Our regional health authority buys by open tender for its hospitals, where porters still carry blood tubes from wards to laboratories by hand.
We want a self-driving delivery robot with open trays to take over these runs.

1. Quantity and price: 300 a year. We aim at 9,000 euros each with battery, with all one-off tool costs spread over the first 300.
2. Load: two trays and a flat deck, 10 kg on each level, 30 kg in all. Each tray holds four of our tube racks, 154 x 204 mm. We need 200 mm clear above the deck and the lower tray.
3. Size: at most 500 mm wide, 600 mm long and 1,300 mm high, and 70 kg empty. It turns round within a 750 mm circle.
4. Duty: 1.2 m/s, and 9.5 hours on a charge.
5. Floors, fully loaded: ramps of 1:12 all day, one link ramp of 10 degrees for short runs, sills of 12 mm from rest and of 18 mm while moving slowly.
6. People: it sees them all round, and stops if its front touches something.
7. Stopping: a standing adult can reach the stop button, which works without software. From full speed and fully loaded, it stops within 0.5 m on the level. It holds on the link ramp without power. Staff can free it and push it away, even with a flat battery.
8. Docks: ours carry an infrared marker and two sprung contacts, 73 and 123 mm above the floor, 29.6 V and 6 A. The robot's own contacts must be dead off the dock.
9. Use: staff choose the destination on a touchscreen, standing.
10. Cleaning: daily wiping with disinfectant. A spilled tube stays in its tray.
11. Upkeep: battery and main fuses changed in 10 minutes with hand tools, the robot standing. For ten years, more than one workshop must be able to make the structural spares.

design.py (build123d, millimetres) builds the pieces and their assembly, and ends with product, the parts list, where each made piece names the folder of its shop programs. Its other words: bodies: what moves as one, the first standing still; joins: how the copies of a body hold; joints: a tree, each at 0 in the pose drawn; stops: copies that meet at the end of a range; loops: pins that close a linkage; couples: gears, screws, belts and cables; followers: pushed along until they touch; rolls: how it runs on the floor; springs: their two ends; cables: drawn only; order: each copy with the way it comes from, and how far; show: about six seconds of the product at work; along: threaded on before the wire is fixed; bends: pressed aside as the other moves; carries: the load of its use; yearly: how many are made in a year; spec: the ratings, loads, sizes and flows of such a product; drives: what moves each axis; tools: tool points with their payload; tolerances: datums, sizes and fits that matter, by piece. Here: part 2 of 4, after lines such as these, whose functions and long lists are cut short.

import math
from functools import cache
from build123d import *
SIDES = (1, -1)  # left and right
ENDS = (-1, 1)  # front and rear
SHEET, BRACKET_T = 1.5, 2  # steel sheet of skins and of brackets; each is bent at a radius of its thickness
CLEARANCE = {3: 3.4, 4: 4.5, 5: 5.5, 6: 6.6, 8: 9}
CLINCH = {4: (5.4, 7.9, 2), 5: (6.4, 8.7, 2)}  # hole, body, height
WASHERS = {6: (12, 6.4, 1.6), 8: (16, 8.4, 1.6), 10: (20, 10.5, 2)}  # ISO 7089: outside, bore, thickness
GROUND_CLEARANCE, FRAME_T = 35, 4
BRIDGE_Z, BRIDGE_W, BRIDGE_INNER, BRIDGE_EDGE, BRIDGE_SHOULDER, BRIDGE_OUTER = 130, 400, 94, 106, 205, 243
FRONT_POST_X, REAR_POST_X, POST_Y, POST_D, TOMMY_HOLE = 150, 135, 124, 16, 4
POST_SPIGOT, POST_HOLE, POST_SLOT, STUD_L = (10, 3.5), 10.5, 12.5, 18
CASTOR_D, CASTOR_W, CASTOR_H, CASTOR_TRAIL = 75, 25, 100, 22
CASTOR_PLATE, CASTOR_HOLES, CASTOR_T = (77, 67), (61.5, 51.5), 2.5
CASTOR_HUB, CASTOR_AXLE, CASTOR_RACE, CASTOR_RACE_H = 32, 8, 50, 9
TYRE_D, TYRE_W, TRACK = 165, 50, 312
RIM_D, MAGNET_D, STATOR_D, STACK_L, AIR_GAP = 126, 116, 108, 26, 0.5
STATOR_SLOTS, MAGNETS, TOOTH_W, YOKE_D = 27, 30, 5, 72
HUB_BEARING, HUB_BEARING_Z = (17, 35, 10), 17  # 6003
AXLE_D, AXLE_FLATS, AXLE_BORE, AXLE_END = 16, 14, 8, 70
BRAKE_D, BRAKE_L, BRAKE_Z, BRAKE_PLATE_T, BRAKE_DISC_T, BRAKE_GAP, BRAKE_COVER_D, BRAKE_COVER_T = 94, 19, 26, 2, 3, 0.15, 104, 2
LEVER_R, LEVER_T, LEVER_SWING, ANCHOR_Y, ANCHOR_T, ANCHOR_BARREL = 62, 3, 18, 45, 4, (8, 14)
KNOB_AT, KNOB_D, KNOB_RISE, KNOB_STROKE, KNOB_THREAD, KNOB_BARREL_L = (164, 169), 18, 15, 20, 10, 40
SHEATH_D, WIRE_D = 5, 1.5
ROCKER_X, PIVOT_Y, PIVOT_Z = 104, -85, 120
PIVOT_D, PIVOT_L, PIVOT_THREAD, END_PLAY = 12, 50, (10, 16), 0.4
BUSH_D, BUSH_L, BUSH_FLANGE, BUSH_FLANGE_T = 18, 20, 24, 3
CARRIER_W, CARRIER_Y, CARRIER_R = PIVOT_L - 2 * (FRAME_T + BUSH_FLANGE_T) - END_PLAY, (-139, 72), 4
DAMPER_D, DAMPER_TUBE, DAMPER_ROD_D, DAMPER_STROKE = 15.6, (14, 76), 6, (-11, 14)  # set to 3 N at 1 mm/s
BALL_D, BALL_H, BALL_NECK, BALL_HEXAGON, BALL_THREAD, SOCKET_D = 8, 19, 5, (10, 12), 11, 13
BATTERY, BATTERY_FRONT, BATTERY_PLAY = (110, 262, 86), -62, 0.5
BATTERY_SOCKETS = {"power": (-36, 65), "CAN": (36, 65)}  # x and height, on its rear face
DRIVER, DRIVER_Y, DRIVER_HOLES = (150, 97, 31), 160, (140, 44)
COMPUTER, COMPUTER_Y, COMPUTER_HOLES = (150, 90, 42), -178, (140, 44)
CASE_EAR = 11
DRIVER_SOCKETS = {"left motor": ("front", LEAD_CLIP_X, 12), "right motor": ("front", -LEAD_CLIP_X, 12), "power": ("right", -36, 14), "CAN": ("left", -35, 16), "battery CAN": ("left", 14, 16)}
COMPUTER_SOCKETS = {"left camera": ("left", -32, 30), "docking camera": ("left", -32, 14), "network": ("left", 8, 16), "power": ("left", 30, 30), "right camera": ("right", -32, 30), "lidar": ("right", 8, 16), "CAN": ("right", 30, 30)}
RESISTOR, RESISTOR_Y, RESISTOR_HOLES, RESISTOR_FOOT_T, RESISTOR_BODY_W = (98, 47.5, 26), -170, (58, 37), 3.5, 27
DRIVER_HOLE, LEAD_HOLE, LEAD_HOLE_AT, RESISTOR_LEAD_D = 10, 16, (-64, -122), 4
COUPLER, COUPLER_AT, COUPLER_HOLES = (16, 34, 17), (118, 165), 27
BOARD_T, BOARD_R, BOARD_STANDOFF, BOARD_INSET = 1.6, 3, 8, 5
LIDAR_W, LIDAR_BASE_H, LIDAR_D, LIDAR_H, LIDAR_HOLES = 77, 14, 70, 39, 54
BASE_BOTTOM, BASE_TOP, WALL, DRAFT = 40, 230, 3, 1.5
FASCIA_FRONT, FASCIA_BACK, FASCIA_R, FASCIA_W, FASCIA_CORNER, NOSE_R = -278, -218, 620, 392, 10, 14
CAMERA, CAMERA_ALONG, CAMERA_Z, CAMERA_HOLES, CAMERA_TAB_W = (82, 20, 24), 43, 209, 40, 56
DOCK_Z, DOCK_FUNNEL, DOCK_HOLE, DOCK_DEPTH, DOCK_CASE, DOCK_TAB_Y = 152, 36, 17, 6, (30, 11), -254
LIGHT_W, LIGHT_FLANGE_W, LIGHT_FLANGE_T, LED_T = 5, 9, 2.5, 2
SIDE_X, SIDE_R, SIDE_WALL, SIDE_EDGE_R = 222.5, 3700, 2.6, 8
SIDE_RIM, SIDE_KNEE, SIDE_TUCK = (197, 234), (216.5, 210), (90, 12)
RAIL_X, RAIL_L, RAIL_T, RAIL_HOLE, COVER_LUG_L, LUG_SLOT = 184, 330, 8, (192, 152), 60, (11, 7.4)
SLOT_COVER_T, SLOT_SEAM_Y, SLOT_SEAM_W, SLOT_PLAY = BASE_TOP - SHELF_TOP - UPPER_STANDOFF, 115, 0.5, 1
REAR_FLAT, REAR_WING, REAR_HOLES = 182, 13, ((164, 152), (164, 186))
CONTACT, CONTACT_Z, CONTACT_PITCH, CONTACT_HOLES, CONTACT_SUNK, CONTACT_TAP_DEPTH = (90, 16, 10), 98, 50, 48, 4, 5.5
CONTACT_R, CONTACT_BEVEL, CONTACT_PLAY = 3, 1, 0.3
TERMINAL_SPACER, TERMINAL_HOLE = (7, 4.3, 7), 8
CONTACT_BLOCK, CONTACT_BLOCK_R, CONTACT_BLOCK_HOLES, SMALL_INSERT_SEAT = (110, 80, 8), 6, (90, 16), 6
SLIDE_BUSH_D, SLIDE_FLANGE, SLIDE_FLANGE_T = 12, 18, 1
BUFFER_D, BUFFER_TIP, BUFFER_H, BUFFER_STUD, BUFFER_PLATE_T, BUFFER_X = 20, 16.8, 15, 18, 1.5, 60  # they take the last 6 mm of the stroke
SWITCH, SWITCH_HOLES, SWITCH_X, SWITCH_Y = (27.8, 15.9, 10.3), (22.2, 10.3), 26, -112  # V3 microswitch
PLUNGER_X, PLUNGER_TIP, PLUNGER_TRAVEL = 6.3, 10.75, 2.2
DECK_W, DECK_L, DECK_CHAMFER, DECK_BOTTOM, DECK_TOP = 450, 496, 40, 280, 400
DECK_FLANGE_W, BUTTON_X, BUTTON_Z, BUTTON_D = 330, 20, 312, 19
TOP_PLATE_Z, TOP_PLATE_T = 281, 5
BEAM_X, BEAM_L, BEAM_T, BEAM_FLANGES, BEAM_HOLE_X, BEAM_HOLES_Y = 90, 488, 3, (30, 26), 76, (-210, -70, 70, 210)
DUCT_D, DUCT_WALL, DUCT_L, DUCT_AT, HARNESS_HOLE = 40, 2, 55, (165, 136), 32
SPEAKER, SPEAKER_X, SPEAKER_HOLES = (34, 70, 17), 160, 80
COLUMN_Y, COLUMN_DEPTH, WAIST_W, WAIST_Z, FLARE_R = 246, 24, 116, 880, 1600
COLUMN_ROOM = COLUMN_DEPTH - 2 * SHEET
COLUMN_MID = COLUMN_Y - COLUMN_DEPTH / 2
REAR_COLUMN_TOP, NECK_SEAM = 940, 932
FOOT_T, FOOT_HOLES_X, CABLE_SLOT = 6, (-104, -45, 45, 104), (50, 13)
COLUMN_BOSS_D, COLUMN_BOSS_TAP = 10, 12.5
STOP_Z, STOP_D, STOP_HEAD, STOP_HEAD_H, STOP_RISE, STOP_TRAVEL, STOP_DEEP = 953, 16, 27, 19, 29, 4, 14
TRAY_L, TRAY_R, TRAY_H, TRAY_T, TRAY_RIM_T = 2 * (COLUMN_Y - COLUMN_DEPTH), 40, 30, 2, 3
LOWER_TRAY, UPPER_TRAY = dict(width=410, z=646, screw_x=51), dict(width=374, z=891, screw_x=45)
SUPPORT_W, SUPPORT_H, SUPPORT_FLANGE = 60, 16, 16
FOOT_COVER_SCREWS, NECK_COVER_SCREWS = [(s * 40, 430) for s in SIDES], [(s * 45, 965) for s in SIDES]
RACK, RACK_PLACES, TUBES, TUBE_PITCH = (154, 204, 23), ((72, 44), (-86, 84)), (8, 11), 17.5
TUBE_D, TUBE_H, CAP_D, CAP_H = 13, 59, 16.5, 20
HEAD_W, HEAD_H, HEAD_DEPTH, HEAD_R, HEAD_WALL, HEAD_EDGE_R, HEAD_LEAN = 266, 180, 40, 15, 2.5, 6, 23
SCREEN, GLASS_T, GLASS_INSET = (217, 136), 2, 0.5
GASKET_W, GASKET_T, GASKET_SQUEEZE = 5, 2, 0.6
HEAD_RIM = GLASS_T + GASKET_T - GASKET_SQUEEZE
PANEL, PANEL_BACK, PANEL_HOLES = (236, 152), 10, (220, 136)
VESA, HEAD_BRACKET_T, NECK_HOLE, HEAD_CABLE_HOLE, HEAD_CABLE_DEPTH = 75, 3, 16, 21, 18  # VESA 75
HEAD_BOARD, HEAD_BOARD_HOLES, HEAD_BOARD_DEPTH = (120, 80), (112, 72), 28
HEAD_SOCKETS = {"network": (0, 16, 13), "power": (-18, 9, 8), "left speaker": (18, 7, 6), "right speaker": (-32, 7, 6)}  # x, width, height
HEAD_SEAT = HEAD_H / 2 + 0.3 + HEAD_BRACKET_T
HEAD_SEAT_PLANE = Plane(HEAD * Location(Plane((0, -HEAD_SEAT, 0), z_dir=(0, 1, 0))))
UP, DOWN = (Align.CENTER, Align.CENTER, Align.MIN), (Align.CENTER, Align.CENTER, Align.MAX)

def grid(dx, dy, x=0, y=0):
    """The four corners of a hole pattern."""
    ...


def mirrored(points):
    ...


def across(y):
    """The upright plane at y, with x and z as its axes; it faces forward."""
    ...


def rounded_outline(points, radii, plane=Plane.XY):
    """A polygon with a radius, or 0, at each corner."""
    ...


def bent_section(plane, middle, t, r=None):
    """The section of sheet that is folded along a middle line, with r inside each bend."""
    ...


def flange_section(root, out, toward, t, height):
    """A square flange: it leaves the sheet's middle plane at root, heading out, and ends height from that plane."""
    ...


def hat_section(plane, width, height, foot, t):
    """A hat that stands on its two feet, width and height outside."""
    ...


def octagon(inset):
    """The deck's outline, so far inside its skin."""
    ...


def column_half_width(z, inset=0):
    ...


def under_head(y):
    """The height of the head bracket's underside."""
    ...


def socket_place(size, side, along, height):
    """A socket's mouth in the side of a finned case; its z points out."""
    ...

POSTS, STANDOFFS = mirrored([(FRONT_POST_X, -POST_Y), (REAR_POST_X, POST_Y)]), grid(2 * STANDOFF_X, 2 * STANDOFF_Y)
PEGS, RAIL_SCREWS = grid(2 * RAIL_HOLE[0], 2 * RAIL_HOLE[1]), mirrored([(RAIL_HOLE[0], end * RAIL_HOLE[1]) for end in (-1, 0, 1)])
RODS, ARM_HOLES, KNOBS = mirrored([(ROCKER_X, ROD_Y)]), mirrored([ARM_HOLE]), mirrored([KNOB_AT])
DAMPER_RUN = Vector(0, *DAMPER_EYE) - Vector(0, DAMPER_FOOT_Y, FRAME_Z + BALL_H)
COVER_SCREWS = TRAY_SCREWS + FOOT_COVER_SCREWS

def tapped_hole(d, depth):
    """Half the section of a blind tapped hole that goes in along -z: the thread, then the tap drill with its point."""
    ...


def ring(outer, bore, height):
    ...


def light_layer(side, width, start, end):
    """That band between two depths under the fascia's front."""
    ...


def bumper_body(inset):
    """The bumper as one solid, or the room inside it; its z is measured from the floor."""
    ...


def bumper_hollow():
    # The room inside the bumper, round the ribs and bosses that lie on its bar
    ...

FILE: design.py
def make_bumper():
    with BuildPart() as bumper:
        add(bumper_body(0))
        add(bumper_hollow(), mode=Mode.SUBTRACT)
    return bumper.part


@cache
def side_body(inset):
    """The left side cover's bulge: curved in plan, cut back at both ends and tucked in below."""
    (rim_x, rim_y), (knee_x, knee_y), (tuck_z, tuck) = SIDE_RIM, SIDE_KNEE, SIDE_TUCK
    with BuildPart() as body:
        with BuildSketch(Plane.XY.offset(BASE_BOTTOM - 20)):
            with Locations((SIDE_X - SIDE_R, 0)):
                Circle(SIDE_R - inset)
            with Locations((rim_x - 12, 0)):
                Rectangle(50, 600, align=(Align.MIN, Align.CENTER), mode=Mode.INTERSECT)
        extrude(amount=BASE_TOP)
        for end in ENDS:
            split(bisect_by=Plane((knee_x, end * knee_y, 0), z_dir=(rim_y - knee_y, end * (knee_x - rim_x), 0)).offset(-inset), keep=Keep.BOTTOM)
        split(bisect_by=Plane((SIDE_X, 0, tuck_z), z_dir=(tuck_z - BASE_BOTTOM, 0, -tuck)).offset(-inset), keep=Keep.BOTTOM)
        fillet([e for e in body.edges() if e.bounding_box().min.X > rim_x and BASE_BOTTOM - 19 < e.center().Z < BASE_TOP], SIDE_EDGE_R - inset)
    return body.part


def make_side_cover():
    with BuildPart() as cover:
        add(side_body(0))
        add(side_body(SIDE_WALL), mode=Mode.SUBTRACT)
        with Locations((SIDE_RIM[0], 0, BASE_BOTTOM)):
            Box(50, 600, BASE_TOP - BASE_BOTTOM, align=(Align.MIN, Align.CENTER, Align.MIN), mode=Mode.INTERSECT)
    return cover.part


def cover_ledge(y, length):
    # The outline of a ledge that is glued to the inside of a side cover
    with BuildSketch() as ledge:
        with Locations((RAIL_X, y)):
            Rectangle(50, length, align=(Align.MIN, Align.CENTER))
        with Locations((SIDE_X - SIDE_R, 0)):
            Circle(SIDE_R - SIDE_WALL - 0.05, mode=Mode.INTERSECT)
    return ledge.sketch


def make_cover_rail():
    with BuildPart() as rail:
        extrude(cover_ledge(0, RAIL_L), RAIL_T)
        with Locations(*RAIL_SCREWS[:3]):
            Hole(5 / 2)  # M4 inserts
        with Locations(DUCT_AT):
            Hole(DUCT_D / 2 + 2 * SLOT_PLAY)  # the cover lifts past the cable duct
    return rail.part


def make_cover_lug():
    """It drops over a peg on the bridge, so that the side cover lifts off the standing robot."""
    with BuildPart() as lug:
        with BuildSketch():
            add(cover_ledge(RAIL_HOLE[1], COVER_LUG_L))
            with Locations(RAIL_HOLE):
                SlotOverall(*LUG_SLOT, rotation=90, mode=Mode.SUBTRACT)
        extrude(amount=RAIL_T)
    return lug.part


def slot_floor(start, end):
    """The floor of the lidar's slot between two seams. Posts and duct stand in notches that open at the seams, so each part slides out under the deck."""
    (rim_x, rim_y), (knee_x, knee_y), gap = SIDE_RIM, SIDE_KNEE, SIDE_WALL + 0.6
    front, rear = FASCIA_BACK + 0.5, BRIDGE_OUTER - 0.6
    with BuildPart() as cover:
        with BuildSketch():
            with BuildLine():
                knee = (knee_x - gap, knee_y - 3)
                ThreePointArc((knee[0], -knee[1]), (SIDE_X - gap, 0), knee)
                Polyline(knee, (knee[0] - 2, knee_y + 0.5), (REAR_FLAT + 13, rim_y - 4.5), (REAR_FLAT - 0.5, rear), (0, rear))
                Polyline((knee[0], -knee[1]), (knee[0] - 2, -knee_y - 0.5), (rim_x, 6 - rim_y), (rim_x, front), (0, front))
                mirror(about=Plane.YZ)
            make_face()
            Circle(LIDAR_D / 2 + 1.5, mode=Mode.SUBTRACT)
            with Locations(*STANDOFFS, *RAIL_SCREWS):
                Circle(CLEARANCE[5] / 2, mode=Mode.SUBTRACT)  # room for the plastic to grow
            with Locations((0, (start + end) / 2)):
                Rectangle(DECK_W, end - start - SLOT_SEAM_W, mode=Mode.INTERSECT)
            for (x, y), d in [*[(post, POST_D) for post in POSTS], (DUCT_AT, DUCT_D)]:
                if start < y < end:
                    with Locations((x, y / 2)):
                        SlotCenterToCenter(abs(y), d + 2 * SLOT_PLAY, rotation=90, mode=Mode.SUBTRACT)
            if start < DUCT_AT[1] < end:  # the duct shares its notch with the post beside it
                with Locations((REAR_POST_X, start)):
                    Rectangle(DUCT_AT[0] - REAR_POST_X, POST_D + 2 * SLOT_PLAY, align=Align.MIN, mode=Mode.SUBTRACT)
        extrude(amount=SLOT_COVER_T)
    return cover.part


def make_front_slot_cover():
    return slot_floor(-DECK_L / 2, -SLOT_SEAM_Y)


def make_slot_cover():
    """It is lifted over the lidar, and leaves to the side."""
    return slot_floor(-SLOT_SEAM_Y, SLOT_SEAM_Y)


def make_rear_slot_cover():
    return slot_floor(SLOT_SEAM_Y, DECK_L / 2)


def make_rear_cover():
    # The back of the base, with a window for the charging leads; battery, fuses and the upper body's plugs lie right behind it
    y = BRIDGE_OUTER + SHEET / 2
    half = [(REAR_FLAT + REAR_WING, y - REAR_WING + 1), (REAR_FLAT + 1, y)]
    with BuildPart() as cover:
        extrude(bent_section(Plane.XY.offset(GROUND_CLEARANCE), half + [(-u, v) for u, v in half[::-1]], SHEET), BASE_TOP - GROUND_CLEARANCE, dir=(0, 0, 1))
        with BuildSketch(across(y)):
            with Locations(*mirrored(REAR_HOLES)):
                Circle(CLEARANCE[4] / 2)
            with Locations(*grid(*CONTACT_BLOCK_HOLES, 0, CONTACT_Z)):
                Circle(CLEARANCE[3] / 2)
            with Locations(*KNOBS):  # the cover comes off over the knobs
                Circle(KNOB_D / 2 + 1)
            with Locations((0, CONTACT_Z)):
                RectangleRounded(CONTACT_HOLES + 20, CONTACT_PITCH + 24, 6)
        extrude(amount=SHEET, both=True, mode=Mode.SUBTRACT)
    return cover.part


def make_contact_block():
    # The charging bars' insulator
    width, height, thickness = CONTACT_BLOCK
    with BuildPart() as block:
        with BuildSketch():
            RectangleRounded(width, height, CONTACT_BLOCK_R)
        extrude(amount=thickness)
        chamfer(block.edges().group_by(Axis.Z)[-1], CONTACT_BEVEL)
        with BuildSketch(Plane.XY.offset(thickness)), GridLocations(0, CONTACT_PITCH, 1, 2):
            RectangleRounded(CONTACT[0] + 2 * CONTACT_PLAY, CONTACT[1] + 2 * CONTACT_PLAY, CONTACT_R + CONTACT_PLAY)
        extrude(amount=-CONTACT_SUNK, mode=Mode.SUBTRACT)
        with Locations(*grid(CONTACT_HOLES, CONTACT_PITCH)):
            Hole(CLEARANCE[4] / 2)
        with GridLocations(0, CONTACT_PITCH, 1, 2):  # the terminals' spacers pass here, so that no plastic lies in their joint
            Hole(TERMINAL_HOLE / 2)
        with Locations(*grid(*CONTACT_BLOCK_HOLES)):
            Cylinder(4 / 2, SMALL_INSERT_SEAT, align=UP, mode=Mode.SUBTRACT)  # M3 inserts
    return block.part


def make_contact_bar():
    # One pole of the charging inlet
    with BuildPart() as bar:
        with BuildSketch():
            RectangleRounded(*CONTACT[:2], CONTACT_R)
        extrude(amount=CONTACT[2])
        chamfer(bar.edges().group_by(Axis.Z)[-1], CONTACT_BEVEL)
        for x in (-CONTACT_HOLES / 2, 0, CONTACT_HOLES / 2):
            revolve(Pos(x, 0) * Rot(180, 0, 0) * tapped_hole(4, CONTACT_TAP_DEPTH), Axis((x, 0, 0), (0, 0, 1)), mode=Mode.SUBTRACT)
    return bar.part


# ---------------------------------------------------------------- deck


def make_top_plate():
    # It closes the deck from below
    with BuildPart() as plate:
        extrude(rounded_outline(octagon(SHEET + 1), [5] * 8), TOP_PLATE_T, dir=(0, 0, 1))
        with BuildSketch():
            with Locations(*POSTS):
                Circle(POST_HOLE / 2)
            with Locations(*[(s * BEAM_HOLE_X, y) for s in SIDES for y in BEAM_HOLES_Y]):
                Circle(CLEARANCE[6] / 2)
            with Locations(DUCT_AT):
                Circle(HARNESS_HOLE / 2)
            with Locations(*grid(2 * SPEAKER_X, SPEAKER_HOLES)):
                Circle(3 / 2)  # M3
            with GridLocations(2 * SPEAKER_X, 0, 2, 1), GridLocations(0, 11, 1, 5):  # the speakers' grilles
                SlotOverall(SPEAKER[0] - 10, 5)
        extrude(amount=TOP_PLATE_T, mode=Mode.SUBTRACT)
    return plate.part


def make_cable_duct():
    # The harness crosses the slot in it behind a post, so that the lidar sees astern
    return ring(DUCT_D, DUCT_D - 2 * DUCT_WALL, DUCT_L)


def make_deck_skirt():
    middle, end = octagon(SHEET / 2), (DECK_FLANGE_W / 2 + 0.2, (DECK_L - SHEET) / 2)
    with BuildPart() as skirt:
        extrude(bent_section(Plane.XY, [end, *middle, (-end[0], end[1])], SHEET), DECK_TOP - DECK_BOTTOM, dir=(0, 0, 1))
    return skirt.part


def make_deck_top():
    """It lies flush in the skirt; its rear edge folds down and closes the skirt."""
    t, x, root = SHEET, DECK_FLANGE_W / 2, DECK_L / 2 - 2 * SHEET
    relief = [(x + 2, root + t), (x + 2, root - 2), (x, root - 2), (x, root)]
    outline = octagon(t) + [(-u, v) for u, v in relief] + relief[::-1]
    with BuildPart() as top:
        extrude(rounded_outline(outline, [2 * t] * 8), t, dir=(0, 0, -1))
        extrude(flange_section((0, root, -t / 2), (0, 1, 0), (0, 0, -1), t, DECK_TOP - DECK_BOTTOM - t / 2), x, both=True)
        with BuildSketch():
            with Locations(*[(u, end * COLUMN_MID) for u in FOOT_HOLES_X for end in ENDS]):
                Circle(CLEARANCE[6] / 2)
            with Locations((0, -COLUMN_MID)):
                SlotOverall(*CABLE_SLOT)
        extrude(amount=-t, mode=Mode.SUBTRACT)
        with BuildSketch(across(DECK_L / 2)), Locations(*mirrored([(BUTTON_X, BUTTON_Z - DECK_TOP)])):
            Circle(BUTTON_D / 2 + 0.1)
        extrude(amount=t, mode=Mode.SUBTRACT)
    return top.part


def make_deck_beam():
    # A Z that carries the deck and the columns' feet down to the top plate
    t, height = BEAM_T, DECK_TOP - SHEET - TOP_PLATE_Z - TOP_PLATE_T
    upper, lower = BEAM_FLANGES
    with BuildPart() as beam:
        extrude(bent_section(Plane.XZ, [(upper, height - t / 2), (0, height - t / 2), (0, t / 2), (-lower, t / 2)], t), BEAM_L / 2, both=True)
        with Locations(*[(FOOT_HOLES_X[-1] - BEAM_X, end * COLUMN_MID) for end in ENDS]):
            Hole(CLEARANCE[6] / 2)
        with Locations(*[(BEAM_HOLE_X - BEAM_X, y) for y in BEAM_HOLES_Y]):
            Hole(CLINCH[5][0] / 2)
        with BuildSketch(Plane.YZ), Locations((0, height / 2)), GridLocations(140, 0, 3, 1):
            SlotOverall(90, 50)
        extrude(amount=t, both=True, mode=Mode.SUBTRACT)
    return beam.part


# ---------------------------------------------------------------- columns: each is drawn at the front, outer face at y = 0


def column_plate(top, holes=(), hole_d=CLEARANCE[5], bottom=DECK_TOP):
    with BuildPart() as plate:
        with BuildSketch(Plane.XZ):
            with BuildLine():
                low, middle, high = [(column_half_width(z), z) for z in (bottom, (bottom + top) / 2, top)]
                ThreePointArc(low, middle, high)
                mirror(about=Plane.YZ)
                for x, z in (low, high):
                    Line((-x, z), (x, z))
            make_face()
            if holes:
                with Locations(*holes):
                    Circle(hole_d / 2, mode=Mode.SUBTRACT)
        extrude(amount=SHEET, dir=(0, 1, 0))
    return plate.part


def make_front_column_face():
    return column_plate(under_head(SHEET - COLUMN_Y), [(0, STOP_Z)], STOP_D + 0.2)


def make_rear_column_face():
    return column_plate(REAR_COLUMN_TOP - SHEET)


def make_front_column_cover():
    return column_plate(NECK_SEAM - 0.5, COVER_SCREWS, bottom=DECK_TOP + 0.5)


def make_neck_cover():
    # It opens the way to the stop button and the head's cables with the trays in place
    return column_plate(under_head(COLUMN_DEPTH - COLUMN_Y) - 1.2, NECK_COVER_SCREWS, bottom=NECK_SEAM)


def make_rear_column_cover():
    return column_plate(REAR_COLUMN_TOP - SHEET - 0.4, COVER_SCREWS, bottom=DECK_TOP + 0.5)


def strip_angle(z):
    """How far round the flare's arc a side strip has come at this height, from the waist."""
    return math.degrees(math.asin((z - WAIST_Z) / (FLARE_R + SHEET)))


def column_strip(top):
    centre = (WAIST_W / 2 + FLARE_R, WAIST_Z)
    with BuildPart() as strip:
        with BuildSketch(Plane.XZ):
            with BuildLine():
                arcs = [CenterArc(centre, r, 180 - strip_angle(top), strip_angle(top) - strip_angle(DECK_TOP)) for r in (FLARE_R, FLARE_R + SHEET)]
                for end in (0, 1):
                    Line(arcs[0] @ end, arcs[1] @ end)
            make_face()
        extrude(amount=COLUMN_ROOM, dir=(0, 1, 0))
    return strip.part


def make_left_column_strip():
    with BuildPart() as strip:
        add(column_strip(under_head(-COLUMN_Y) + 5))
        split(bisect_by=Plane(Pos(0, COLUMN_Y - SHEET, 0) * HEAD_SEAT_PLANE.location), keep=Keep.BOTTOM)
    return strip.part


def make_right_column_strip():
    with BuildPart() as strip:
        mirror(make_left_column_strip(), Plane.YZ)
    return strip.part


def make_rear_column_strip():
    return column_strip(REAR_COLUMN_TOP - SHEET)


def make_column_cap():
    with BuildPart() as cap:
        with BuildSketch():
            RectangleRounded(2 * column_half_width(REAR_COLUMN_TOP), COLUMN_DEPTH, 1)
        extrude(amount=SHEET)
    return cap.part


def make_column_foot():
    # Welded into the column, and screwed down through the deck
    with BuildPart() as foot:
        with BuildSketch():
            Rectangle(2 * column_half_width(DECK_TOP + FOOT_T, SHEET) - 0.1, COLUMN_ROOM)
            SlotOverall(*CABLE_SLOT, mode=Mode.SUBTRACT)
            with Locations(*[(x, 0) for x in FOOT_HOLES_X]):
                Circle(6 / 2, mode=Mode.SUBTRACT)  # M6
        extrude(amount=FOOT_T)
    return foot.part


def make_column_boss():
    # A welded spacer that takes the screws of cover and trays
    with BuildPart() as boss:
        Cylinder(COLUMN_BOSS_D / 2, COLUMN_ROOM, align=UP)
        chamfer(boss.edges().sort_by(Axis.Z)[-1], 0.5)
        revolve(Pos(0, 0, COLUMN_ROOM) * tapped_hole(5, COLUMN_BOSS_TAP), mode=Mode.SUBTRACT)
    return boss.part


# ---------------------------------------------------------------- trays


def tray_rim(width, z, screw_x):
    x, y, seam = (width - TRAY_RIM_T) / 2, (TRAY_L - TRAY_RIM_T) / 2, 0.15  # the seam is welded, behind the front column
    with BuildPart() as rim:
        extrude(bent_section(Plane.XY, [(seam, -y), (x, -y), (x, y), (-x, y), (-x, -y), (-seam, -y)], TRAY_RIM_T, TRAY_R - TRAY_RIM_T), TRAY_H, dir=(0, 0, 1))
        with BuildSketch(Plane.XZ), Locations(*mirrored([(screw_x, TRAY_H / 2)])):
            Circle(CLEARANCE[5] / 2)
        extrude(amount=TRAY_L, both=True, mode=Mode.SUBTRACT)
    return rim.part


def tray_floor(width, z, screw_x):
    with BuildPart() as floor:
        with BuildSketch():
            RectangleRounded(width - 2 * TRAY_RIM_T, TRAY_L - 2 * TRAY_RIM_T, TRAY_R - TRAY_RIM_T)
        extrude(amount=TRAY_T)
    return floor.part


def make_lower_tray_rim():
    return tray_rim(**LOWER_TRAY)


def make_upper_tray_rim():
    return tray_rim(**UPPER_TRAY)


def make_lower_tray_floor():
    return tray_floor(**LOWER_TRAY)


def make_upper_tray_floor():
    return tray_floor(**UPPER_TRAY)


def make_tray_support():
    # A hat section under the tray, welded to its floor and to its rim beside the screws
    with BuildPart() as support:
        extrude(hat_section(Plane.XZ, SUPPORT_W, SUPPORT_H, SUPPORT_FLANGE, TRAY_T), TRAY_L / 2 - 0.5, both=True)
    return support.part


# ---------------------------------------------------------------- head


def make_head_bracket():
    """It closes the front column's top and rises behind the head."""
    t, front = HEAD_BRACKET_T, (-COLUMN_Y - HEAD_SEAT_PLANE.origin.Y) / math.cos(math.radians(HEAD_LEAN))
    y, z = t / 2 - HEAD_SEAT, -HEAD_DEPTH - t / 2
    with BuildPart() as bracket:
        extrude(bent_section(Plane.YZ, [(y, -front), (y, z), (VESA / 2 + 12, z)], t), column_half_width(under_head(-COLUMN_MID)), both=True)
        fillet(bracket.edges().filter_by(Axis.Z).group_by(Axis.Y)[-1], 10)
        with Locations(*grid(VESA, VESA)):
            Hole(CLEARANCE[4] / 2)
        with Locations(Pos(0, y, -HEAD_CABLE_DEPTH) * Rot(90, 0, 0)):
            Cylinder(NECK_HOLE / 2, t, mode=Mode.SUBTRACT)
    return bracket.part


@cache
def head_body(inset):
    with BuildPart() as body:
        with BuildSketch(Plane.XY.offset(-HEAD_RIM)):
            RectangleRounded(HEAD_W - 2 * inset, HEAD_H - 2 * inset, HEAD_R - inset)
        extrude(amount=HEAD_RIM + inset - HEAD_DEPTH, taper=DRAFT)
        fillet(body.edges().group_by(Axis.Z)[0], HEAD_EDGE_R - inset)
        with Locations((0, 0, -HEAD_DEPTH - 1)), Locations(*grid(*PANEL_HOLES)):  # wells for the display's screws
            Cone(4.6 + 0.8 * inset, 3.8 + 0.8 * inset, HEAD_DEPTH + 1 - PANEL_BACK - HEAD_WALL + inset, align=UP, mode=Mode.SUBTRACT)
    return body.part


@cache
def head_hollow():
    # The room inside the head housing, round its bosses
    with BuildPart() as hollow:
        add(head_body(HEAD_WALL))
        with Locations((0, 0, -HEAD_DEPTH)):
            with Locations(*grid(VESA, VESA)):
                Cone(4.5, 4.3, 9, align=UP, mode=Mode.SUBTRACT)
                Cylinder(5 / 2, 9, align=UP)  # M4 inserts
            with Locations(*grid(*HEAD_BOARD_HOLES)):
                Cone(3.7, 3.5, HEAD_DEPTH - HEAD_BOARD_DEPTH, align=UP, mode=Mode.SUBTRACT)
        fillet([edge for root in hollow.faces().sort_by(SortBy.AREA)[-2:].sort_by(Axis.Z)[0].inner_wires() for edge in root.edges()], 0.8)
        with Locations((0, 0, -HEAD_BOARD_DEPTH)), Locations(*grid(*HEAD_BOARD_HOLES)):
            Cylinder(4 / 2, HEAD_DEPTH - HEAD_BOARD_DEPTH - HEAD_WALL, align=DOWN)  # M3 inserts
        with Locations((0, 0, -PANEL_BACK)), Locations(*grid(*PANEL_HOLES)):
            Cylinder(3.8 / 2, HEAD_WALL, align=DOWN)  # coarse, for the scatter of the moulding
    return hollow.part


def make_head_housing():
    with BuildPart() as housing:
        add(head_body(0))
        add(head_hollow(), mode=Mode.SUBTRACT)
        with Locations(Pos(0, -HEAD_H / 2, -HEAD_CABLE_DEPTH) * Rot(90, 0, 0)):  # drilled
            Cylinder(HEAD_CABLE_HOLE / 2, 4 * HEAD_WALL, mode=Mode.SUBTRACT)
    return housing.part


def make_glass_gasket():
    # Stuck behind the glass, it seals the head and carries the glass's edge on the housing's rim
    with BuildPart() as gasket:
        with BuildSketch():
            for inset, mode in ((GLASS_INSET, Mode.ADD), (GLASS_INSET + GASKET_W, Mode.SUBTRACT)):
                RectangleRounded(HEAD_W - 2 * inset, HEAD_H - 2 * inset, HEAD_R - inset, mode=mode)
        extrude(amount=GASKET_T)
    return gasket.part


# ---------------------------------------------------------------- bought: hub motor, about its z; the axle points to -z


def make_motor_stator():
    """The hollow axle with its two flats, and the laminated stack."""
    shoulder = TRACK / 2 - ROCKER_X - CARRIER_W / 2
    with BuildPart() as stator:
        with Locations((0, 0, -AXLE_END)):
            Cylinder(AXLE_D / 2, AXLE_END, align=UP)
            Box(AXLE_FLATS, AXLE_D, AXLE_END, align=UP, mode=Mode.INTERSECT)
        with Locations((0, 0, -shoulder)):
            Cylinder(HUB_BEARING[0] / 2, shoulder + BRAKE_Z + BRAKE_L + ANCHOR_T, align=UP)
        Cylinder(YOKE_D / 2, 4)
        with BuildSketch():
            Circle(STATOR_D / 2)
            Circle(STATOR_D / 2 - 2, mode=Mode.SUBTRACT)
            with PolarLocations(STATOR_D / 2, STATOR_SLOTS, 180 / STATOR_SLOTS):
                Rectangle(6, 2.5, mode=Mode.SUBTRACT)
            with PolarLocations((YOKE_D + STATOR_D) / 4 - 1, STATOR_SLOTS):
                Rectangle((STATOR_D - YOKE_D) / 2, TOOTH_W)
            Circle(YOKE_D / 2)
            Circle(YOKE_D / 2 - 6, mode=Mode.SUBTRACT)
        extrude(amount=STACK_L / 2, both=True)
        Hole(AXLE_BORE / 2)
    return stator.part


def make_motor_winding():
    length = (STATOR_D - YOKE_D) / 2 - 4
    with BuildPart() as winding:
        with PolarLocations(YOKE_D / 2 + 1 + length / 2, STATOR_SLOTS):
            Box(length, TOOTH_W + 4.5, STACK_L + 7)
        with PolarLocations(YOKE_D / 2 + 1 + length / 2, STATOR_SLOTS):
            Box(length + 2, TOOTH_W, STACK_L, mode=Mode.SUBTRACT)
    return winding.part


def make_motor_encoder():
    with BuildPart() as encoder:
        with Locations((0, 0, -2)):
            Cylinder(26, 1.6, align=DOWN)
        with Locations((19, 0, -3.6)):
            Box(6, 6, 2, align=DOWN)
        Hole(HUB_BEARING[0] / 2)
    return encoder.part


def make_motor_rotor():
    """The rim with its outer wall and bearing seat."""
    half, seat, bearing = TYRE_W / 2, HUB_BEARING[1] / 2, HUB_BEARING_Z + HUB_BEARING[2] / 2
    inner = HUB_BEARING_Z - HUB_BEARING[2] / 2
    section = [(12, half), (RIM_D / 2, half), (RIM_D / 2, 4 - half), (MAGNET_D / 2, 4 - half), (MAGNET_D / 2, half - 5), (seat + 5, half - 5), (seat + 5, inner), (seat, inner), (seat, bearing), (12, bearing)]
    with BuildPart() as rotor:
        revolve(rounded_outline(section, [], Plane.XZ))
    return rotor.part


def make_motor_brake():
    # Plate, armature, springs and coil as one piece on the axle's outer end, drawn released
    with BuildPart() as brake:
        with Locations((0, 0, BRAKE_Z)):
            Cylinder(BRAKE_D / 2, BRAKE_L, align=UP)
        with Locations((0, 0, BRAKE_Z + BRAKE_PLATE_T)):
            Cylinder(BRAKE_D / 2, BRAKE_DISC_T + 2 * BRAKE_GAP, align=UP, mode=Mode.SUBTRACT)
            Cylinder(BRAKE_D / 4, BRAKE_DISC_T + 2 * BRAKE_GAP, align=UP)
        Hole(HUB_BEARING[0] / 2)
    return brake.part


def make_motor_brake_disc():
    # Its rim is splined to the brake's cover
    with BuildPart() as disc:
        with Locations((0, 0, BRAKE_Z + BRAKE_PLATE_T + BRAKE_GAP)):
            Cylinder(BRAKE_COVER_D / 2 - BRAKE_COVER_T, BRAKE_DISC_T, align=UP)
        Hole(BRAKE_D / 4 + 4)
    return disc.part


def make_motor_brake_cover():
    """A drum that turns with the wheel; its lip closes round the brake, whose outer face stands still."""
    length = BRAKE_Z + BRAKE_L - 1 - TYRE_W / 2
    with BuildPart() as cover:
        with Locations((0, 0, TYRE_W / 2)):
            Cylinder(BRAKE_COVER_D / 2, length, align=UP)
            fillet(cover.edges().sort_by(Axis.Z)[-1], BRAKE_COVER_T)
            Cylinder(BRAKE_COVER_D / 2 - BRAKE_COVER_T, length - BRAKE_COVER_T, align=UP, mode=Mode.SUBTRACT)
        Hole(BRAKE_D / 2 + 0.5)
    return cover.part


def make_motor_release_lever():
    # It turns on the axle's end, about x; its ball ramp, which lifts the armature, and its switch lie inside the brake
    with BuildPart() as lever:
        with BuildSketch(Plane.YZ):
            Circle(15)
            Polygon((10, 0), (5, LEVER_R), (-5, LEVER_R), (-10, 0), align=None)
            with Locations((0, LEVER_R)):
                Circle(5)
                Circle(2, mode=Mode.SUBTRACT)
            Circle(HUB_BEARING[0] / 2 + 0.05, mode=Mode.SUBTRACT)
        extrude(amount=LEVER_T / 2, both=True)
    return lever.part


def make_motor_cable_anchor():
    # It fits the brake's face either way round, and seats the Bowden cable's sheath; its screws aren't drawn
    barrel_d, barrel_l = ANCHOR_BARREL
    with BuildPart() as anchor:
        with BuildSketch(Plane.YZ):
            SlotCenterPoint((ANCHOR_Y - 9, LEVER_R - 21), (ANCHOR_Y, LEVER_R), 12)
        extrude(amount=ANCHOR_T / 2, both=True)
        with Locations(Pos(0, ANCHOR_Y, LEVER_R) * Rot(-90, 0, 0)):
            Cylinder(barrel_d / 2, barrel_l)
            Cylinder(SHEATH_D / 2 + 0.1, barrel_l, align=UP, mode=Mode.SUBTRACT)
            Cylinder(WIRE_D, 2 * barrel_l, mode=Mode.SUBTRACT)
    return anchor.part


def make_motor_cover():
    half, seat, bearing = TYRE_W / 2, HUB_BEARING[1] / 2, HUB_BEARING_Z + HUB_BEARING[2] / 2
    inner = HUB_BEARING_Z - HUB_BEARING[2] / 2
    section = [(9, -half), (RIM_D / 2, -half), (RIM_D / 2, 4 - half), (seat + 5, 4 - half), (seat + 5, -inner), (seat, -inner), (seat, -bearing), (9, -bearing)]
    with BuildPart() as cover:
        revolve(rounded_outline(section, [], Plane.XZ))
    return cover.part


def make_motor_magnets():
    with BuildPart() as magnets:
        Cylinder(MAGNET_D / 2, STACK_L)
        Hole(STATOR_D / 2 + AIR_GAP)
        with PolarLocations(STATOR_D / 2, MAGNETS):
            Box(6, 1, STACK_L, mode=Mode.SUBTRACT)
    return magnets.part


def make_motor_bearing():
    # A sealed 6003
    bore, outer, width = HUB_BEARING
    with BuildPart() as bearing:
        Cylinder(outer / 2, width)
        with Locations((0, 0, width / 2), (0, 0, -width / 2)):
            Torus((bore + outer) / 4, 1.2, mode=Mode.SUBTRACT)
        Hole(bore / 2 + 0.02)
    return bearing.part


def make_tyre():
    with BuildPart() as tyre:
        with BuildSketch(Plane.XZ) as section:
            with Locations((RIM_D / 2, 0)):
                Rectangle((TYRE_D - RIM_D) / 2, TYRE_W, align=(Align.MIN, Align.CENTER))
            fillet(section.vertices().group_by(Axis.X)[-1], 9)
            with Locations((TYRE_D / 2, -8), (TYRE_D / 2, 8)):
                Rectangle(4, 2.5, mode=Mode.SUBTRACT)
        revolve()
    return tyre.part


# ---------------------------------------------------------------- bought: damper, from its front ball along x, and release knob


def ball_socket(shank):
    """It opens toward -z; its shank lies along x, toward this sign."""
    with BuildPart() as socket:
        Sphere(SOCKET_D / 2)
        with Locations(Rot(0, shank * 90, 0)):
            Cylinder(BALL_D / 2, DAMPER_TUBE[0], align=UP)
        Sphere(BALL_D / 2 + 0.05, mode=Mode.SUBTRACT)
        Cone(SOCKET_D / 2, BALL_NECK / 2 - 1, SOCKET_D / 2, align=DOWN, mode=Mode.SUBTRACT)
        split(bisect_by=Plane.XY.offset(-BALL_D / 2))
    return socket.part


def make_damper_tube():
    start, end = DAMPER_TUBE
    with BuildPart() as tube:
        with Locations(Pos(start, 0) * Rot(0, 90, 0)):
            Cylinder(DAMPER_D / 2, end - start, align=UP)
        chamfer(tube.edges().filter_by(GeomType.CIRCLE), 1)
        with Locations(Pos(2 * start, 0) * Rot(0, 90, 0)):
            Cylinder(DAMPER_ROD_D / 2 + 0.03, end, align=UP, mode=Mode.SUBTRACT)
        add(ball_socket(1))
    return tube.part


def make_damper_rod():
    # About the rear ball; its piston isn't drawn
    with BuildPart() as rod:
        with Locations(Pos(-DAMPER_TUBE[0], 0) * Rot(0, -90, 0)):
            Cylinder(DAMPER_ROD_D / 2, DAMPER_RUN.length - 3 * DAMPER_TUBE[0] + DAMPER_STROKE[0] - 1, align=UP)
        add(ball_socket(-1))
    return rod.part

def make_damper_ball():
    """A ball stud with an M6 thread in its foot, about the ball's middle."""
    flats, height = BALL_HEXAGON
    with BuildPart() as stud:
        with BuildSketch(Plane.XY.offset(-BALL_H)):
            RegularPolygon(flats / 2, 6, major_radius=False)
        extrude(amount=height)
        Cylinder(BALL_NECK / 2, BALL_H, align=DOWN)
        Sphere(BALL_D / 2)
        with Locations((0, 0, -BALL_H)):
            Cylinder(6 / 2, BALL_THREAD, align=UP, mode=Mode.SUBTRACT)
    return stud.part


def make_release_knob_body():
    """Its collar lies on the flange at z = 0; the sheath is crimped into its barrel."""
    with BuildPart() as body:
        Cylinder(KNOB_D / 2 - 1, 2, align=UP)
        Cylinder(KNOB_THREAD / 2, 12, align=DOWN)
        Cylinder(KNOB_THREAD / 2 - 1, KNOB_BARREL_L, align=DOWN)
        with Locations((0, 0, 2)):
            Hole(6.1 / 2, KNOB_BARREL_L - 6)
        Hole(WIRE_D)
    return body.part


def make_release_knob():
    with BuildPart() as knob:
        with Locations((0, 0, KNOB_RISE)):
            Cylinder(KNOB_D / 2, 6, align=DOWN)
            fillet(knob.edges().filter_by(GeomType.CIRCLE), 1.5)
            with PolarLocations(KNOB_D / 2 + 1, 6):  # a grip for the twist
                Cylinder(2, 6, align=DOWN, mode=Mode.SUBTRACT)
            Cylinder(8 / 2, KNOB_RISE - 2, align=DOWN)
            Cylinder(6 / 2, KNOB_RISE + KNOB_STROKE + 10, align=DOWN)
    return knob.part


def make_release_knob_nut():
    with BuildPart() as nut:
        with BuildSketch(Plane.XY.offset(-FRAME_T)):
            RegularPolygon(14 / 2, 6, major_radius=False)
            Circle(KNOB_THREAD / 2, mode=Mode.SUBTRACT)
        extrude(amount=-4)
    return nut.part


# ---------------------------------------------------------------- bought: castor, hanging from z = 0 and trailing toward +y


def make_castor_plate():
    neck = CASTOR_T + CASTOR_RACE_H + CASTOR_T + 0.2
    with BuildPart() as plate:
        with BuildSketch():
            RectangleRounded(*CASTOR_PLATE, 6)
            with Locations(*grid(*CASTOR_HOLES)):
                Circle(CLEARANCE[6] / 2, mode=Mode.SUBTRACT)
        extrude(amount=-CASTOR_T)
        with Locations((0, 0, -CASTOR_T)):  # upper ball race
            Cone(0.46 * CASTOR_RACE, 0.36 * CASTOR_RACE, CASTOR_RACE_H / 2 - 0.05, align=DOWN)
        Cylinder(5, neck, align=DOWN)  # king pin, riveted under the fork
        with Locations((0, 0, -neck)):
            Cone(5, 7.5, 2.5, align=DOWN)
    return plate.part


def make_castor_fork():
    top, axle = -CASTOR_T - CASTOR_RACE_H, CASTOR_D / 2 - CASTOR_H
    y = (CASTOR_HUB + CASTOR_T) / 2
    with BuildPart() as fork:
        extrude(bent_section(Plane.XZ, [(-y, -CASTOR_H), (-y, top - CASTOR_T / 2), (y, top - CASTOR_T / 2), (y, -CASTOR_H)], CASTOR_T), CASTOR_D, both=True)
        side = [(-CASTOR_RACE / 2, top), (-CASTOR_RACE / 2, top - 10), (CASTOR_TRAIL - 4, axle - 11), (CASTOR_TRAIL + 14, axle - 11), (CASTOR_RACE / 2, top)]
        extrude(rounded_outline(side, [0, 0, 8, 8], Plane.YZ), CASTOR_D, both=True, mode=Mode.INTERSECT)
        with Locations((0, 0, top)):  # lower ball race
            Cone(CASTOR_RACE / 2, 0.46 * CASTOR_RACE, CASTOR_RACE_H / 2, align=UP)
            Cylinder(5.1, 3 * CASTOR_RACE_H, mode=Mode.SUBTRACT)
        with Locations(Pos(0, CASTOR_TRAIL, axle) * Rot(0, 90, 0)):
            Cylinder(CASTOR_AXLE / 2, CASTOR_HUB + 2 * CASTOR_T)
        for s in SIDES:  # the axle bolt's head and nut
            with BuildSketch(Plane((s * (CASTOR_HUB / 2 + CASTOR_T), CASTOR_TRAIL, axle), z_dir=(s, 0, 0))):
                RegularPolygon(6.5, 6, major_radius=False)
            extrude(amount=5)
    return fork.part


def make_castor_wheel():
    with BuildPart() as wheel:
        with Locations(Pos(0, CASTOR_TRAIL, CASTOR_D / 2 - CASTOR_H) * Rot(0, 90, 0)):
            Cylinder(CASTOR_D / 2, CASTOR_W)
            fillet(wheel.edges().filter_by(GeomType.CIRCLE), 4)
            with Locations((0, 0, CASTOR_W / 2), (0, 0, -CASTOR_W / 2)):
                Cylinder(0.33 * CASTOR_D, 0.6 * CASTOR_W, mode=Mode.SUBTRACT)
            Cylinder(9, CASTOR_HUB - 0.4)
            Cylinder(CASTOR_AXLE / 2 + 0.1, 2 * CASTOR_HUB, mode=Mode.SUBTRACT)
    return wheel.part


# ---------------------------------------------------------------- bought: supply, computers and sensors


def make_battery():
    # 8 cells in series in a plastic case, with two sockets and a handle on its rear face at y = 0
    with BuildPart() as battery:
        Box(*BATTERY, align=(Align.CENTER, Align.MAX, Align.MIN))
        fillet(battery.edges(), 4)
        with BuildSketch(Plane.XZ), Locations(*BATTERY_SOCKETS.values()):
            RectangleRounded(16, 9, 2)
        extrude(amount=8, mode=Mode.SUBTRACT)
        extrude(bent_section(Plane.XY.offset(BATTERY[2] / 2), [(30, -1), (30, 22), (-30, 22), (-30, -1)], 4), 10, dir=(0, 0, 1))
    return battery.part


def finned_case(size, holes, sockets, mouth):
    """A ribbed case on a foot plate with four holes."""
    length, width, height = size
    with BuildPart() as case:
        with BuildSketch():
            RectangleRounded(length, width, 4)
            with Locations(*grid(*holes)):
                Circle(CLEARANCE[4] / 2, mode=Mode.SUBTRACT)
        extrude(amount=BRACKET_T)
        Box(length - 2 * CASE_EAR, width, height, align=UP)
        with Locations((0, 0, height)), GridLocations(7, 0, 15, 1):
            Box(4, width - 12, 6, align=DOWN, mode=Mode.SUBTRACT)
        with Locations(*[socket_place(size, *socket) for socket in sockets.values()]):
            Box(*mouth, 8, align=DOWN, mode=Mode.SUBTRACT)
    return case.part


def make_servo_driver():
    # Two channels, one for each wheel
    return finned_case(DRIVER, DRIVER_HOLES, DRIVER_SOCKETS, (16, 9))


def make_navigation_computer():
    # It maps, plans and steers
    return finned_case(COMPUTER, COMPUTER_HOLES, COMPUTER_SOCKETS, (14, 8))


def make_braking_resistor():
    # In a finned aluminium case, with its thermal cut-out inside and its lead at the -x end
    length, width, height = RESISTOR
    with BuildPart() as resistor:
        with BuildSketch():
            RectangleRounded(length, width, 2)
            with Locations(*grid(*RESISTOR_HOLES)):
                Circle(CLEARANCE[4] / 2, mode=Mode.SUBTRACT)
        extrude(amount=RESISTOR_FOOT_T)
        Box(length, RESISTOR_BODY_W, height, align=UP)
        with Locations((0, 0, height)), GridLocations(0, 5, 1, 5):
            Box(length, 2.5, 4, align=DOWN, mode=Mode.SUBTRACT)
    return resistor.part


def make_network_coupler():
    # The head's Ethernet lead parts from the base here
    with BuildPart() as coupler:
        with BuildSketch():
            SlotOverall(COUPLER_HOLES + 9, 9)
            with GridLocations(COUPLER_HOLES, 0, 2, 1):
                Circle(CLEARANCE[3] / 2, mode=Mode.SUBTRACT)
        extrude(amount=BRACKET_T)
        Box(*COUPLER, align=UP)
        with Locations(*[(0, end * COUPLER[1] / 2, COUPLER[2] / 2) for end in ENDS]):  # two RJ45 sockets
            Box(11.9, 26, 8.3, mode=Mode.SUBTRACT)
    return coupler.part


def make_lidar_scanner():
    # Its head stands in the slot under the deck
    with BuildPart() as lidar:
        with BuildSketch():
            RectangleRounded(LIDAR_W, LIDAR_W, 14)
        extrude(amount=LIDAR_BASE_H)
        Cylinder(LIDAR_D / 2, LIDAR_H, align=UP)
        fillet(lidar.edges().sort_by(Axis.Z)[-1], 4)
        with Locations(*grid(LIDAR_HOLES, LIDAR_HOLES)):
            Cylinder(3 / 2, 6, align=UP, mode=Mode.SUBTRACT)
    return lidar.part


def make_depth_camera():
    length, depth, height = CAMERA
    with BuildPart() as camera:
        with BuildSketch(Plane.XZ):
            SlotOverall(length, height)
        extrude(amount=-depth)
        with Locations(Plane.XZ):
            with Locations((-22, 0), (-6, 0), (22, 0)):  # two lenses and the projector
                Cone(2.5, 5, 1.5, align=DOWN, mode=Mode.SUBTRACT)
            with Locations((0, 0, -depth)), GridLocations(CAMERA_HOLES, 0, 2, 1):
                Cylinder(3 / 2, 6, align=UP, mode=Mode.SUBTRACT)
    return camera.part


def make_docking_camera():
    width, depth = DOCK_CASE
    with BuildPart() as camera:
        with BuildSketch():
            RectangleRounded(width, width, 3)
        extrude(amount=depth)
        Cylinder(DOCK_HOLE / 2 - 1, depth + 6, align=UP)
        with Locations((0, 0, depth + 6)):
            Cone(3, 5.5, 1.5, align=DOWN, mode=Mode.SUBTRACT)
        with GridLocations(width - 10, 0, 2, 1):
            Cylinder(3 / 2, 6, align=UP, mode=Mode.SUBTRACT)
    return camera.part


def make_led_strip(side):
    # Stuck behind a light guide
    return light_layer(side, LIGHT_W, WALL + LIGHT_FLANGE_T, WALL + LIGHT_FLANGE_T + LED_T)


def make_switch_body():
    # A V3 microswitch about its middle, the plunger toward -y
    length, height, thickness = SWITCH
    with BuildPart() as body:
        with BuildSketch():
            RectangleRounded(length, height, 1)
            with Locations(*[(s * SWITCH_HOLES[0] / 2, -s * SWITCH_HOLES[1] / 2) for s in SIDES]):
                Circle(3.1 / 2, mode=Mode.SUBTRACT)
        extrude(amount=thickness / 2, both=True)
        with Locations(Pos(-PLUNGER_X, -height / 2) * Rot(90, 0, 0)):
            Cylinder(1.7, 12, mode=Mode.SUBTRACT)
        with Locations((9, height / 2 + 3.5)):
            Box(0.5, 9, 4.8)
        with Locations((-length / 2 - 3.5, -4.5), (-length / 2 - 3.5, 1.5)):
            Box(9, 0.5, 4.8)
    return body.part


def make_switch_plunger():
    with BuildPart() as plunger:
        with Locations(Pos(-PLUNGER_X, -PLUNGER_TIP) * Rot(-90, 0, 0)):
            Cylinder(1.6, 6, align=UP)
        fillet(plunger.edges().sort_by(Axis.Y)[0], 1)
    return plunger.part


def make_speaker():
    # A boxed speaker that lies on its face
    width, length, height = SPEAKER
    with BuildPart() as speaker:
        with BuildSketch():
            SlotOverall(SPEAKER_HOLES + 10, 10, rotation=90)
            with GridLocations(0, SPEAKER_HOLES, 1, 2):
                Circle(CLEARANCE[3] / 2, mode=Mode.SUBTRACT)
        extrude(amount=BRACKET_T)
        with BuildSketch():
            RectangleRounded(width, length, 5)
        extrude(amount=height)
        with BuildSketch():
            SlotOverall(length - 12, width - 8, rotation=90)
        extrude(amount=3, taper=45, mode=Mode.SUBTRACT)
    return speaker.part


def make_touch_glass():
    with BuildPart() as glass:
        with BuildSketch():
            RectangleRounded(HEAD_W - 2 * GLASS_INSET, HEAD_H - 2 * GLASS_INSET, HEAD_R - GLASS_INSET)
        extrude(amount=-GLASS_T)
        chamfer(glass.edges().group_by(Axis.Z)[-1], 0.6)
        Box(*SCREEN, GLASS_T, align=DOWN, mode=Mode.SUBTRACT)
    return glass.part


def make_display_panel():
    with BuildPart() as panel:
        Box(*SCREEN, GLASS_T, align=DOWN)
        with Locations((0, 0, -PANEL_BACK)):
            Box(*PANEL, PANEL_BACK - GLASS_T, align=UP)
            with Locations(*grid(*PANEL_HOLES)):
                Cylinder(3 / 2, 5, align=UP, mode=Mode.SUBTRACT)
    return panel.part


def make_interface_computer():
    # A single-board computer with its sink and sockets
    with BuildPart() as computer:
        with BuildSketch():
            RectangleRounded(*HEAD_BOARD, 3)
            with Locations(*grid(*HEAD_BOARD_HOLES)):
                Circle(3.2 / 2, mode=Mode.SUBTRACT)
        extrude(amount=BOARD_T)
        with Locations((0, 5, BOARD_T)):
            Box(36, 36, 3, align=UP)
            with GridLocations(5.6, 0, 7, 1):
                Box(1.6, 36, 10, align=UP)
        for x, width, height in HEAD_SOCKETS.values():
            with Locations((x, 5 - HEAD_BOARD[1] / 2, BOARD_T)):
                Box(width, 10, height, align=UP)
    return computer.part


def make_antenna():
    # Stuck inside the plastic head
    with BuildPart() as antenna:
        Box(90, 18, 0.6, align=UP)
    return antenna.part


def make_stop_button_body():
    """A short-body stop button; its collar lies on the panel at z = 0."""
    with BuildPart() as body:
        Cylinder(STOP_D / 2 + 2, 5, align=UP)
        fillet(body.edges().sort_by(Axis.Z)[-1], 1)
        Cylinder(STOP_D / 2, STOP_DEEP - 4, align=DOWN)
        Cylinder(STOP_D / 2 - 0.5, STOP_DEEP, align=DOWN)
        with Locations((0, 0, 5)):
            Cylinder(6.7, STOP_TRAVEL + 1, align=DOWN, mode=Mode.SUBTRACT)
        with Locations((0, 0, -STOP_DEEP)), GridLocations(7, 7, 2, 2):
            Box(2.8, 0.5, 4, align=DOWN)
    return body.part


def make_stop_button_head():
    with BuildPart() as head:
        with Locations((0, 0, STOP_RISE)):
            Cylinder(STOP_HEAD / 2, STOP_HEAD_H, align=DOWN)
            fillet(head.edges().sort_by(Axis.Z)[-1], 4)
            fillet(head.edges().sort_by(Axis.Z)[0], 1.5)
            Cylinder(6.6, STOP_RISE - 4, align=DOWN)
            Torus(5.5, 0.7, mode=Mode.SUBTRACT)
    return head.part


def make_stop_button_nut():
    with BuildPart() as nut:
        with Locations((0, 0, -SHEET)):
            Cylinder(STOP_D / 2 + 2, 4, align=DOWN)
            with PolarLocations(STOP_D / 2 + 2, 12):
                Cylinder(1, 4, align=DOWN, mode=Mode.SUBTRACT)
        Hole(STOP_D / 2)
    return nut.part


def make_push_button_body():
    # On the back of the deck
    with BuildPart() as body:
        Cylinder(11, 2, align=UP)
        chamfer(body.edges().sort_by(Axis.Z)[-1], 0.8)
        Cylinder(BUTTON_D / 2, 16, align=DOWN)
        Cylinder(BUTTON_D / 2 - 1, 30, align=DOWN)
        with Locations((0, 0, -30)), GridLocations(4.75, 0, 3, 1):
            Box(0.5, 2.8, 7, align=DOWN)
        with Locations((0, 0, -3.1)):
            Cylinder(7.35, 9, align=UP, mode=Mode.SUBTRACT)
    return body.part


def make_push_button_cap():
    with BuildPart() as cap:
        with Locations((0, 0, -0.5)):
            Cylinder(7.25, 2.8, align=UP)
        fillet(cap.edges().sort_by(Axis.Z)[-1], 0.25)
    return cap.part


def make_push_button_nut():
    with BuildPart() as nut:
        with BuildSketch(Plane.XY.offset(-SHEET)):
            RegularPolygon(11, 6, major_radius=False)
            Circle(BUTTON_D / 2, mode=Mode.SUBTRACT)
        extrude(amount=-3)
    return nut.part


# ---------------------------------------------------------------- the load: racks of blood tubes


def make_tube_rack():
    length, width, height = RACK
    with BuildPart() as rack:
        with BuildSketch():
            RectangleRounded(length, width, 5)
        extrude(amount=height)
        with BuildSketch(Plane.XY.offset(2)):
            RectangleRounded(length - 6, width - 6, 2)
        extrude(amount=height, mode=Mode.SUBTRACT)
    return rack.part


def make_blood_tubes():
    # A rack's tubes and the grid that they stand in as one piece
    with BuildPart() as tubes:
        with BuildSketch(Plane.XY.offset(2)):
            RectangleRounded(RACK[0] - 6.4, RACK[1] - 6.4, 2)
        extrude(amount=2)
        with BuildSketch(Plane.XY.offset(2)), GridLocations(TUBE_PITCH, TUBE_PITCH, *TUBES):
            Circle(TUBE_D / 2)
        extrude(amount=TUBE_H + 1)
    return tubes.part


def make_tube_caps():
    # Their caps as one piece
    with BuildPart() as caps:
        with BuildSketch(Plane.XY.offset(TUBE_H + 3)):
            Rectangle(*[(n - 1) * TUBE_PITCH for n in TUBES])
        extrude(amount=1)
        with BuildSketch(Plane.XY.offset(TUBE_H + 3)), GridLocations(TUBE_PITCH, TUBE_PITCH, *TUBES):
            Circle(CAP_D / 2)
        extrude(amount=CAP_H)
        with BuildSketch(Plane.XY.offset(TUBE_H + 3 + CAP_H)), GridLocations(TUBE_PITCH, TUBE_PITCH, *TUBES):
            Circle(3.5)
        extrude(amount=-3, mode=Mode.SUBTRACT)
    return caps.part


# ---------------------------------------------------------------- bought: standard parts


def make_cap_screw(d, length):
    """ISO 4762"""
    head, key = {3: (5.5, 2.5), 4: (7, 3), 5: (8.5, 4), 6: (10, 5), 8: (13, 6)}[d]
    with BuildPart() as screw:
        Cylinder(head / 2, d, align=UP)
        Cylinder(d / 2, length, align=DOWN)
        with BuildSketch(Plane.XY.offset(d)):
            RegularPolygon(key / 2, 6, major_radius=False)
        extrude(amount=-0.55 * d, mode=Mode.SUBTRACT)
    return screw.part


def make_button_screw(d, length):
    """ISO 7380"""
    head, height, key = {3: (5.7, 1.65, 2), 4: (7.6, 2.2, 2.5), 5: (9.5, 2.75, 3), 6: (10.5, 3.3, 4)}[d]
    with BuildPart() as screw:
        with BuildSketch(Plane.XZ):
            with BuildLine():
                Polyline((0.62 * key, height), (0, height), (0, -length), (d / 2, -length), (d / 2, 0), (head / 2, 0), (head / 2, 0.15 * height))
                RadiusArc((head / 2, 0.15 * height), (0.62 * key, height), -0.6 * head)
            make_face()
        revolve()
        with BuildSketch(Plane.XY.offset(height)):
            RegularPolygon(key / 2, 6, major_radius=False)
        extrude(amount=-0.6 * height, mode=Mode.SUBTRACT)
    return screw.part


def make_nut(d):
    """ISO 4032"""
    flats, height = {4: (7, 3.2), 5: (8, 4.7)}[d]
    with BuildPart() as nut:
        with BuildSketch():
            RegularPolygon(flats / 2, 6, major_radius=False)
            Circle(d / 2, mode=Mode.SUBTRACT)
        extrude(amount=height)
    return nut.part


def make_pivot_screw():
    """ISO 7379; its shoulder stands on z = 0."""
    (d, length), neck = PIVOT_THREAD, 3
    with BuildPart() as screw:
        Cylinder((PIVOT_D - 0.03) / 2, PIVOT_L, align=UP)  # h8
        chamfer(screw.edges().sort_by(Axis.Z)[0], 0.3)
        Cylinder(7.9 / 2, neck, align=DOWN)
        with Locations((0, 0, -neck)):
            Cylinder(d / 2, length - neck, align=DOWN)
        with Locations((0, 0, PIVOT_L)):
            Cylinder(18 / 2, 8, align=UP)
        chamfer([screw.edges().sort_by(Axis.Z)[end] for end in (0, -1)], 0.8)
        with BuildSketch(Plane.XY.offset(PIVOT_L + 8)):
            RegularPolygon(6 / 2, 6, major_radius=False)
        extrude(amount=-4.9, mode=Mode.SUBTRACT)
    return screw.part


def make_washer(d):
    """ISO 7089"""
    return ring(*WASHERS[d])


def make_lock_nut(d):
    """ISO 7040"""
    flats, hexagon, collar, height = {6: (10, 5.2, 9.4, 7), 8: (13, 6.8, 12.2, 9.2), 10: (16, 8.4, 15, 11.4)}[d]
    with BuildPart() as nut:
        with BuildSketch():
            RegularPolygon(flats / 2, 6, major_radius=False)
        extrude(amount=hexagon)
        Cylinder(collar / 2, height, align=UP)
        chamfer(nut.edges().sort_by(Axis.Z)[-1], 0.11 * d)
        Hole(d / 2)
    return nut.part


def make_buffer_stud():
    with BuildPart() as stud:
        Cylinder(6 / 2, BUFFER_STUD, align=UP)
        chamfer(stud.edges().sort_by(Axis.Z)[-1], 0.6)
        Cylinder(BUFFER_D / 2 - 1, BUFFER_PLATE_T, align=DOWN)
    return stud.part


def make_buffer():
    with BuildPart() as rubber:
        Cone(BUFFER_TIP / 2, BUFFER_D / 2, BUFFER_H, align=DOWN)
        fillet(rubber.edges().sort_by(Axis.Z)[0], 1.2)
        Cylinder(BUFFER_D / 2 - 1, BUFFER_PLATE_T, align=DOWN, mode=Mode.SUBTRACT)
    return rubber.part


def make_clinch_nut(d):
    hole, body, height = CLINCH[d]
    with BuildPart() as nut:
        Cylinder(body / 2, height, align=UP)
        Cylinder(hole / 2, 0.9, align=DOWN)
        Hole(d / 2)
    return nut.part


def make_insert(d, length):
    with BuildPart() as insert:
        Cylinder((d + 1) / 2, length, align=DOWN)
        Hole(d / 2)
    return insert.part


def make_board_standoff():
    return ring(4.2, 3, BOARD_STANDOFF)


def make_hexagon_standoff(length):
    with BuildPart() as standoff:
        with BuildSketch():
            RegularPolygon(3.5, 6, major_radius=False)
        extrude(amount=length)
        Cylinder(4 / 2, 8, align=DOWN)
        with Locations((0, 0, length)):
            Cylinder(4 / 2, 10, align=DOWN, mode=Mode.SUBTRACT)
    return standoff.part


def flanged_bush(bore, outer, length, flange, flange_t):
    with BuildPart() as bush:
        Cylinder(flange / 2, flange_t, align=UP)
        Cylinder(outer / 2, length - flange_t, align=DOWN)
        Hole(bore / 2)
        chamfer(bush.edges().filter_by(GeomType.CIRCLE).group_by(Axis.Z)[0], 0.3)
    return bush.part


def make_carrier_bush():
    return flanged_bush(PIVOT_D + 0.02, BUSH_D + 0.04, BUSH_L, BUSH_FLANGE, BUSH_FLANGE_T)  # s7 in its H7 seat


def make_bumper_bush():
    return flanged_bush(10.1, SLIDE_BUSH_D + 0.08, FRAME_T + SLIDE_FLANGE_T, SLIDE_FLANGE, SLIDE_FLANGE_T)  # oversize, for its press fit


def make_grommet(hole, t):
    """A snap bushing in a panel that lies between z = 0 and t."""
    r, bore = hole / 2, hole / 2 - 1.2
    section = [(bore, -3), (r - 0.4, -3), (r + 0.4, -0.1), (r - 0.1, -0.1), (r - 0.1, t), (r + 1.5, t), (r + 1.5, t + 1.5), (bore, t + 1.5)]
    with BuildPart() as grommet:
        revolve(rounded_outline(section, [], Plane.XZ))
        with Locations((0, 0, t - 0.5)), PolarLocations(r, 8):  # slits let the barbs give
            Box(5, 1, t + 3, align=DOWN, mode=Mode.SUBTRACT)
    return grommet.part


def make_lead_grommet():
    """Its tapered lip is pushed through the bridge. The slit that lets it go over the resistor's lead, once the plug has passed, isn't drawn."""
    r, bore = LEAD_HOLE / 2, RESISTOR_LEAD_D / 2 + 0.1
    section = [(bore, -3), (r - 1, -3), (r + 0.6, 0), (r, 0), (r, FRAME_T), (r + 2, FRAME_T), (r + 2, FRAME_T + 1.5), (bore, FRAME_T + 1.5)]
    with BuildPart() as grommet:
        revolve(rounded_outline(section, [], Plane.XZ))
    return grommet.part


def make_oval_grommet():
    """It lines the slot through the deck and the front column's foot, and its two lips keep it there."""
    (length, width), t = CABLE_SLOT, SHEET + FOOT_T
    with BuildPart() as grommet:
        for z, height, grow in ((-1.5, 1.5, 4), (0, t, 0), (t, 1.5, 4)):
            with BuildSketch(Plane.XY.offset(z)):
                SlotOverall(length + grow, width + grow)
                SlotOverall(length - 3, width - 3, mode=Mode.SUBTRACT)
            extrude(amount=height)
    return grommet.part
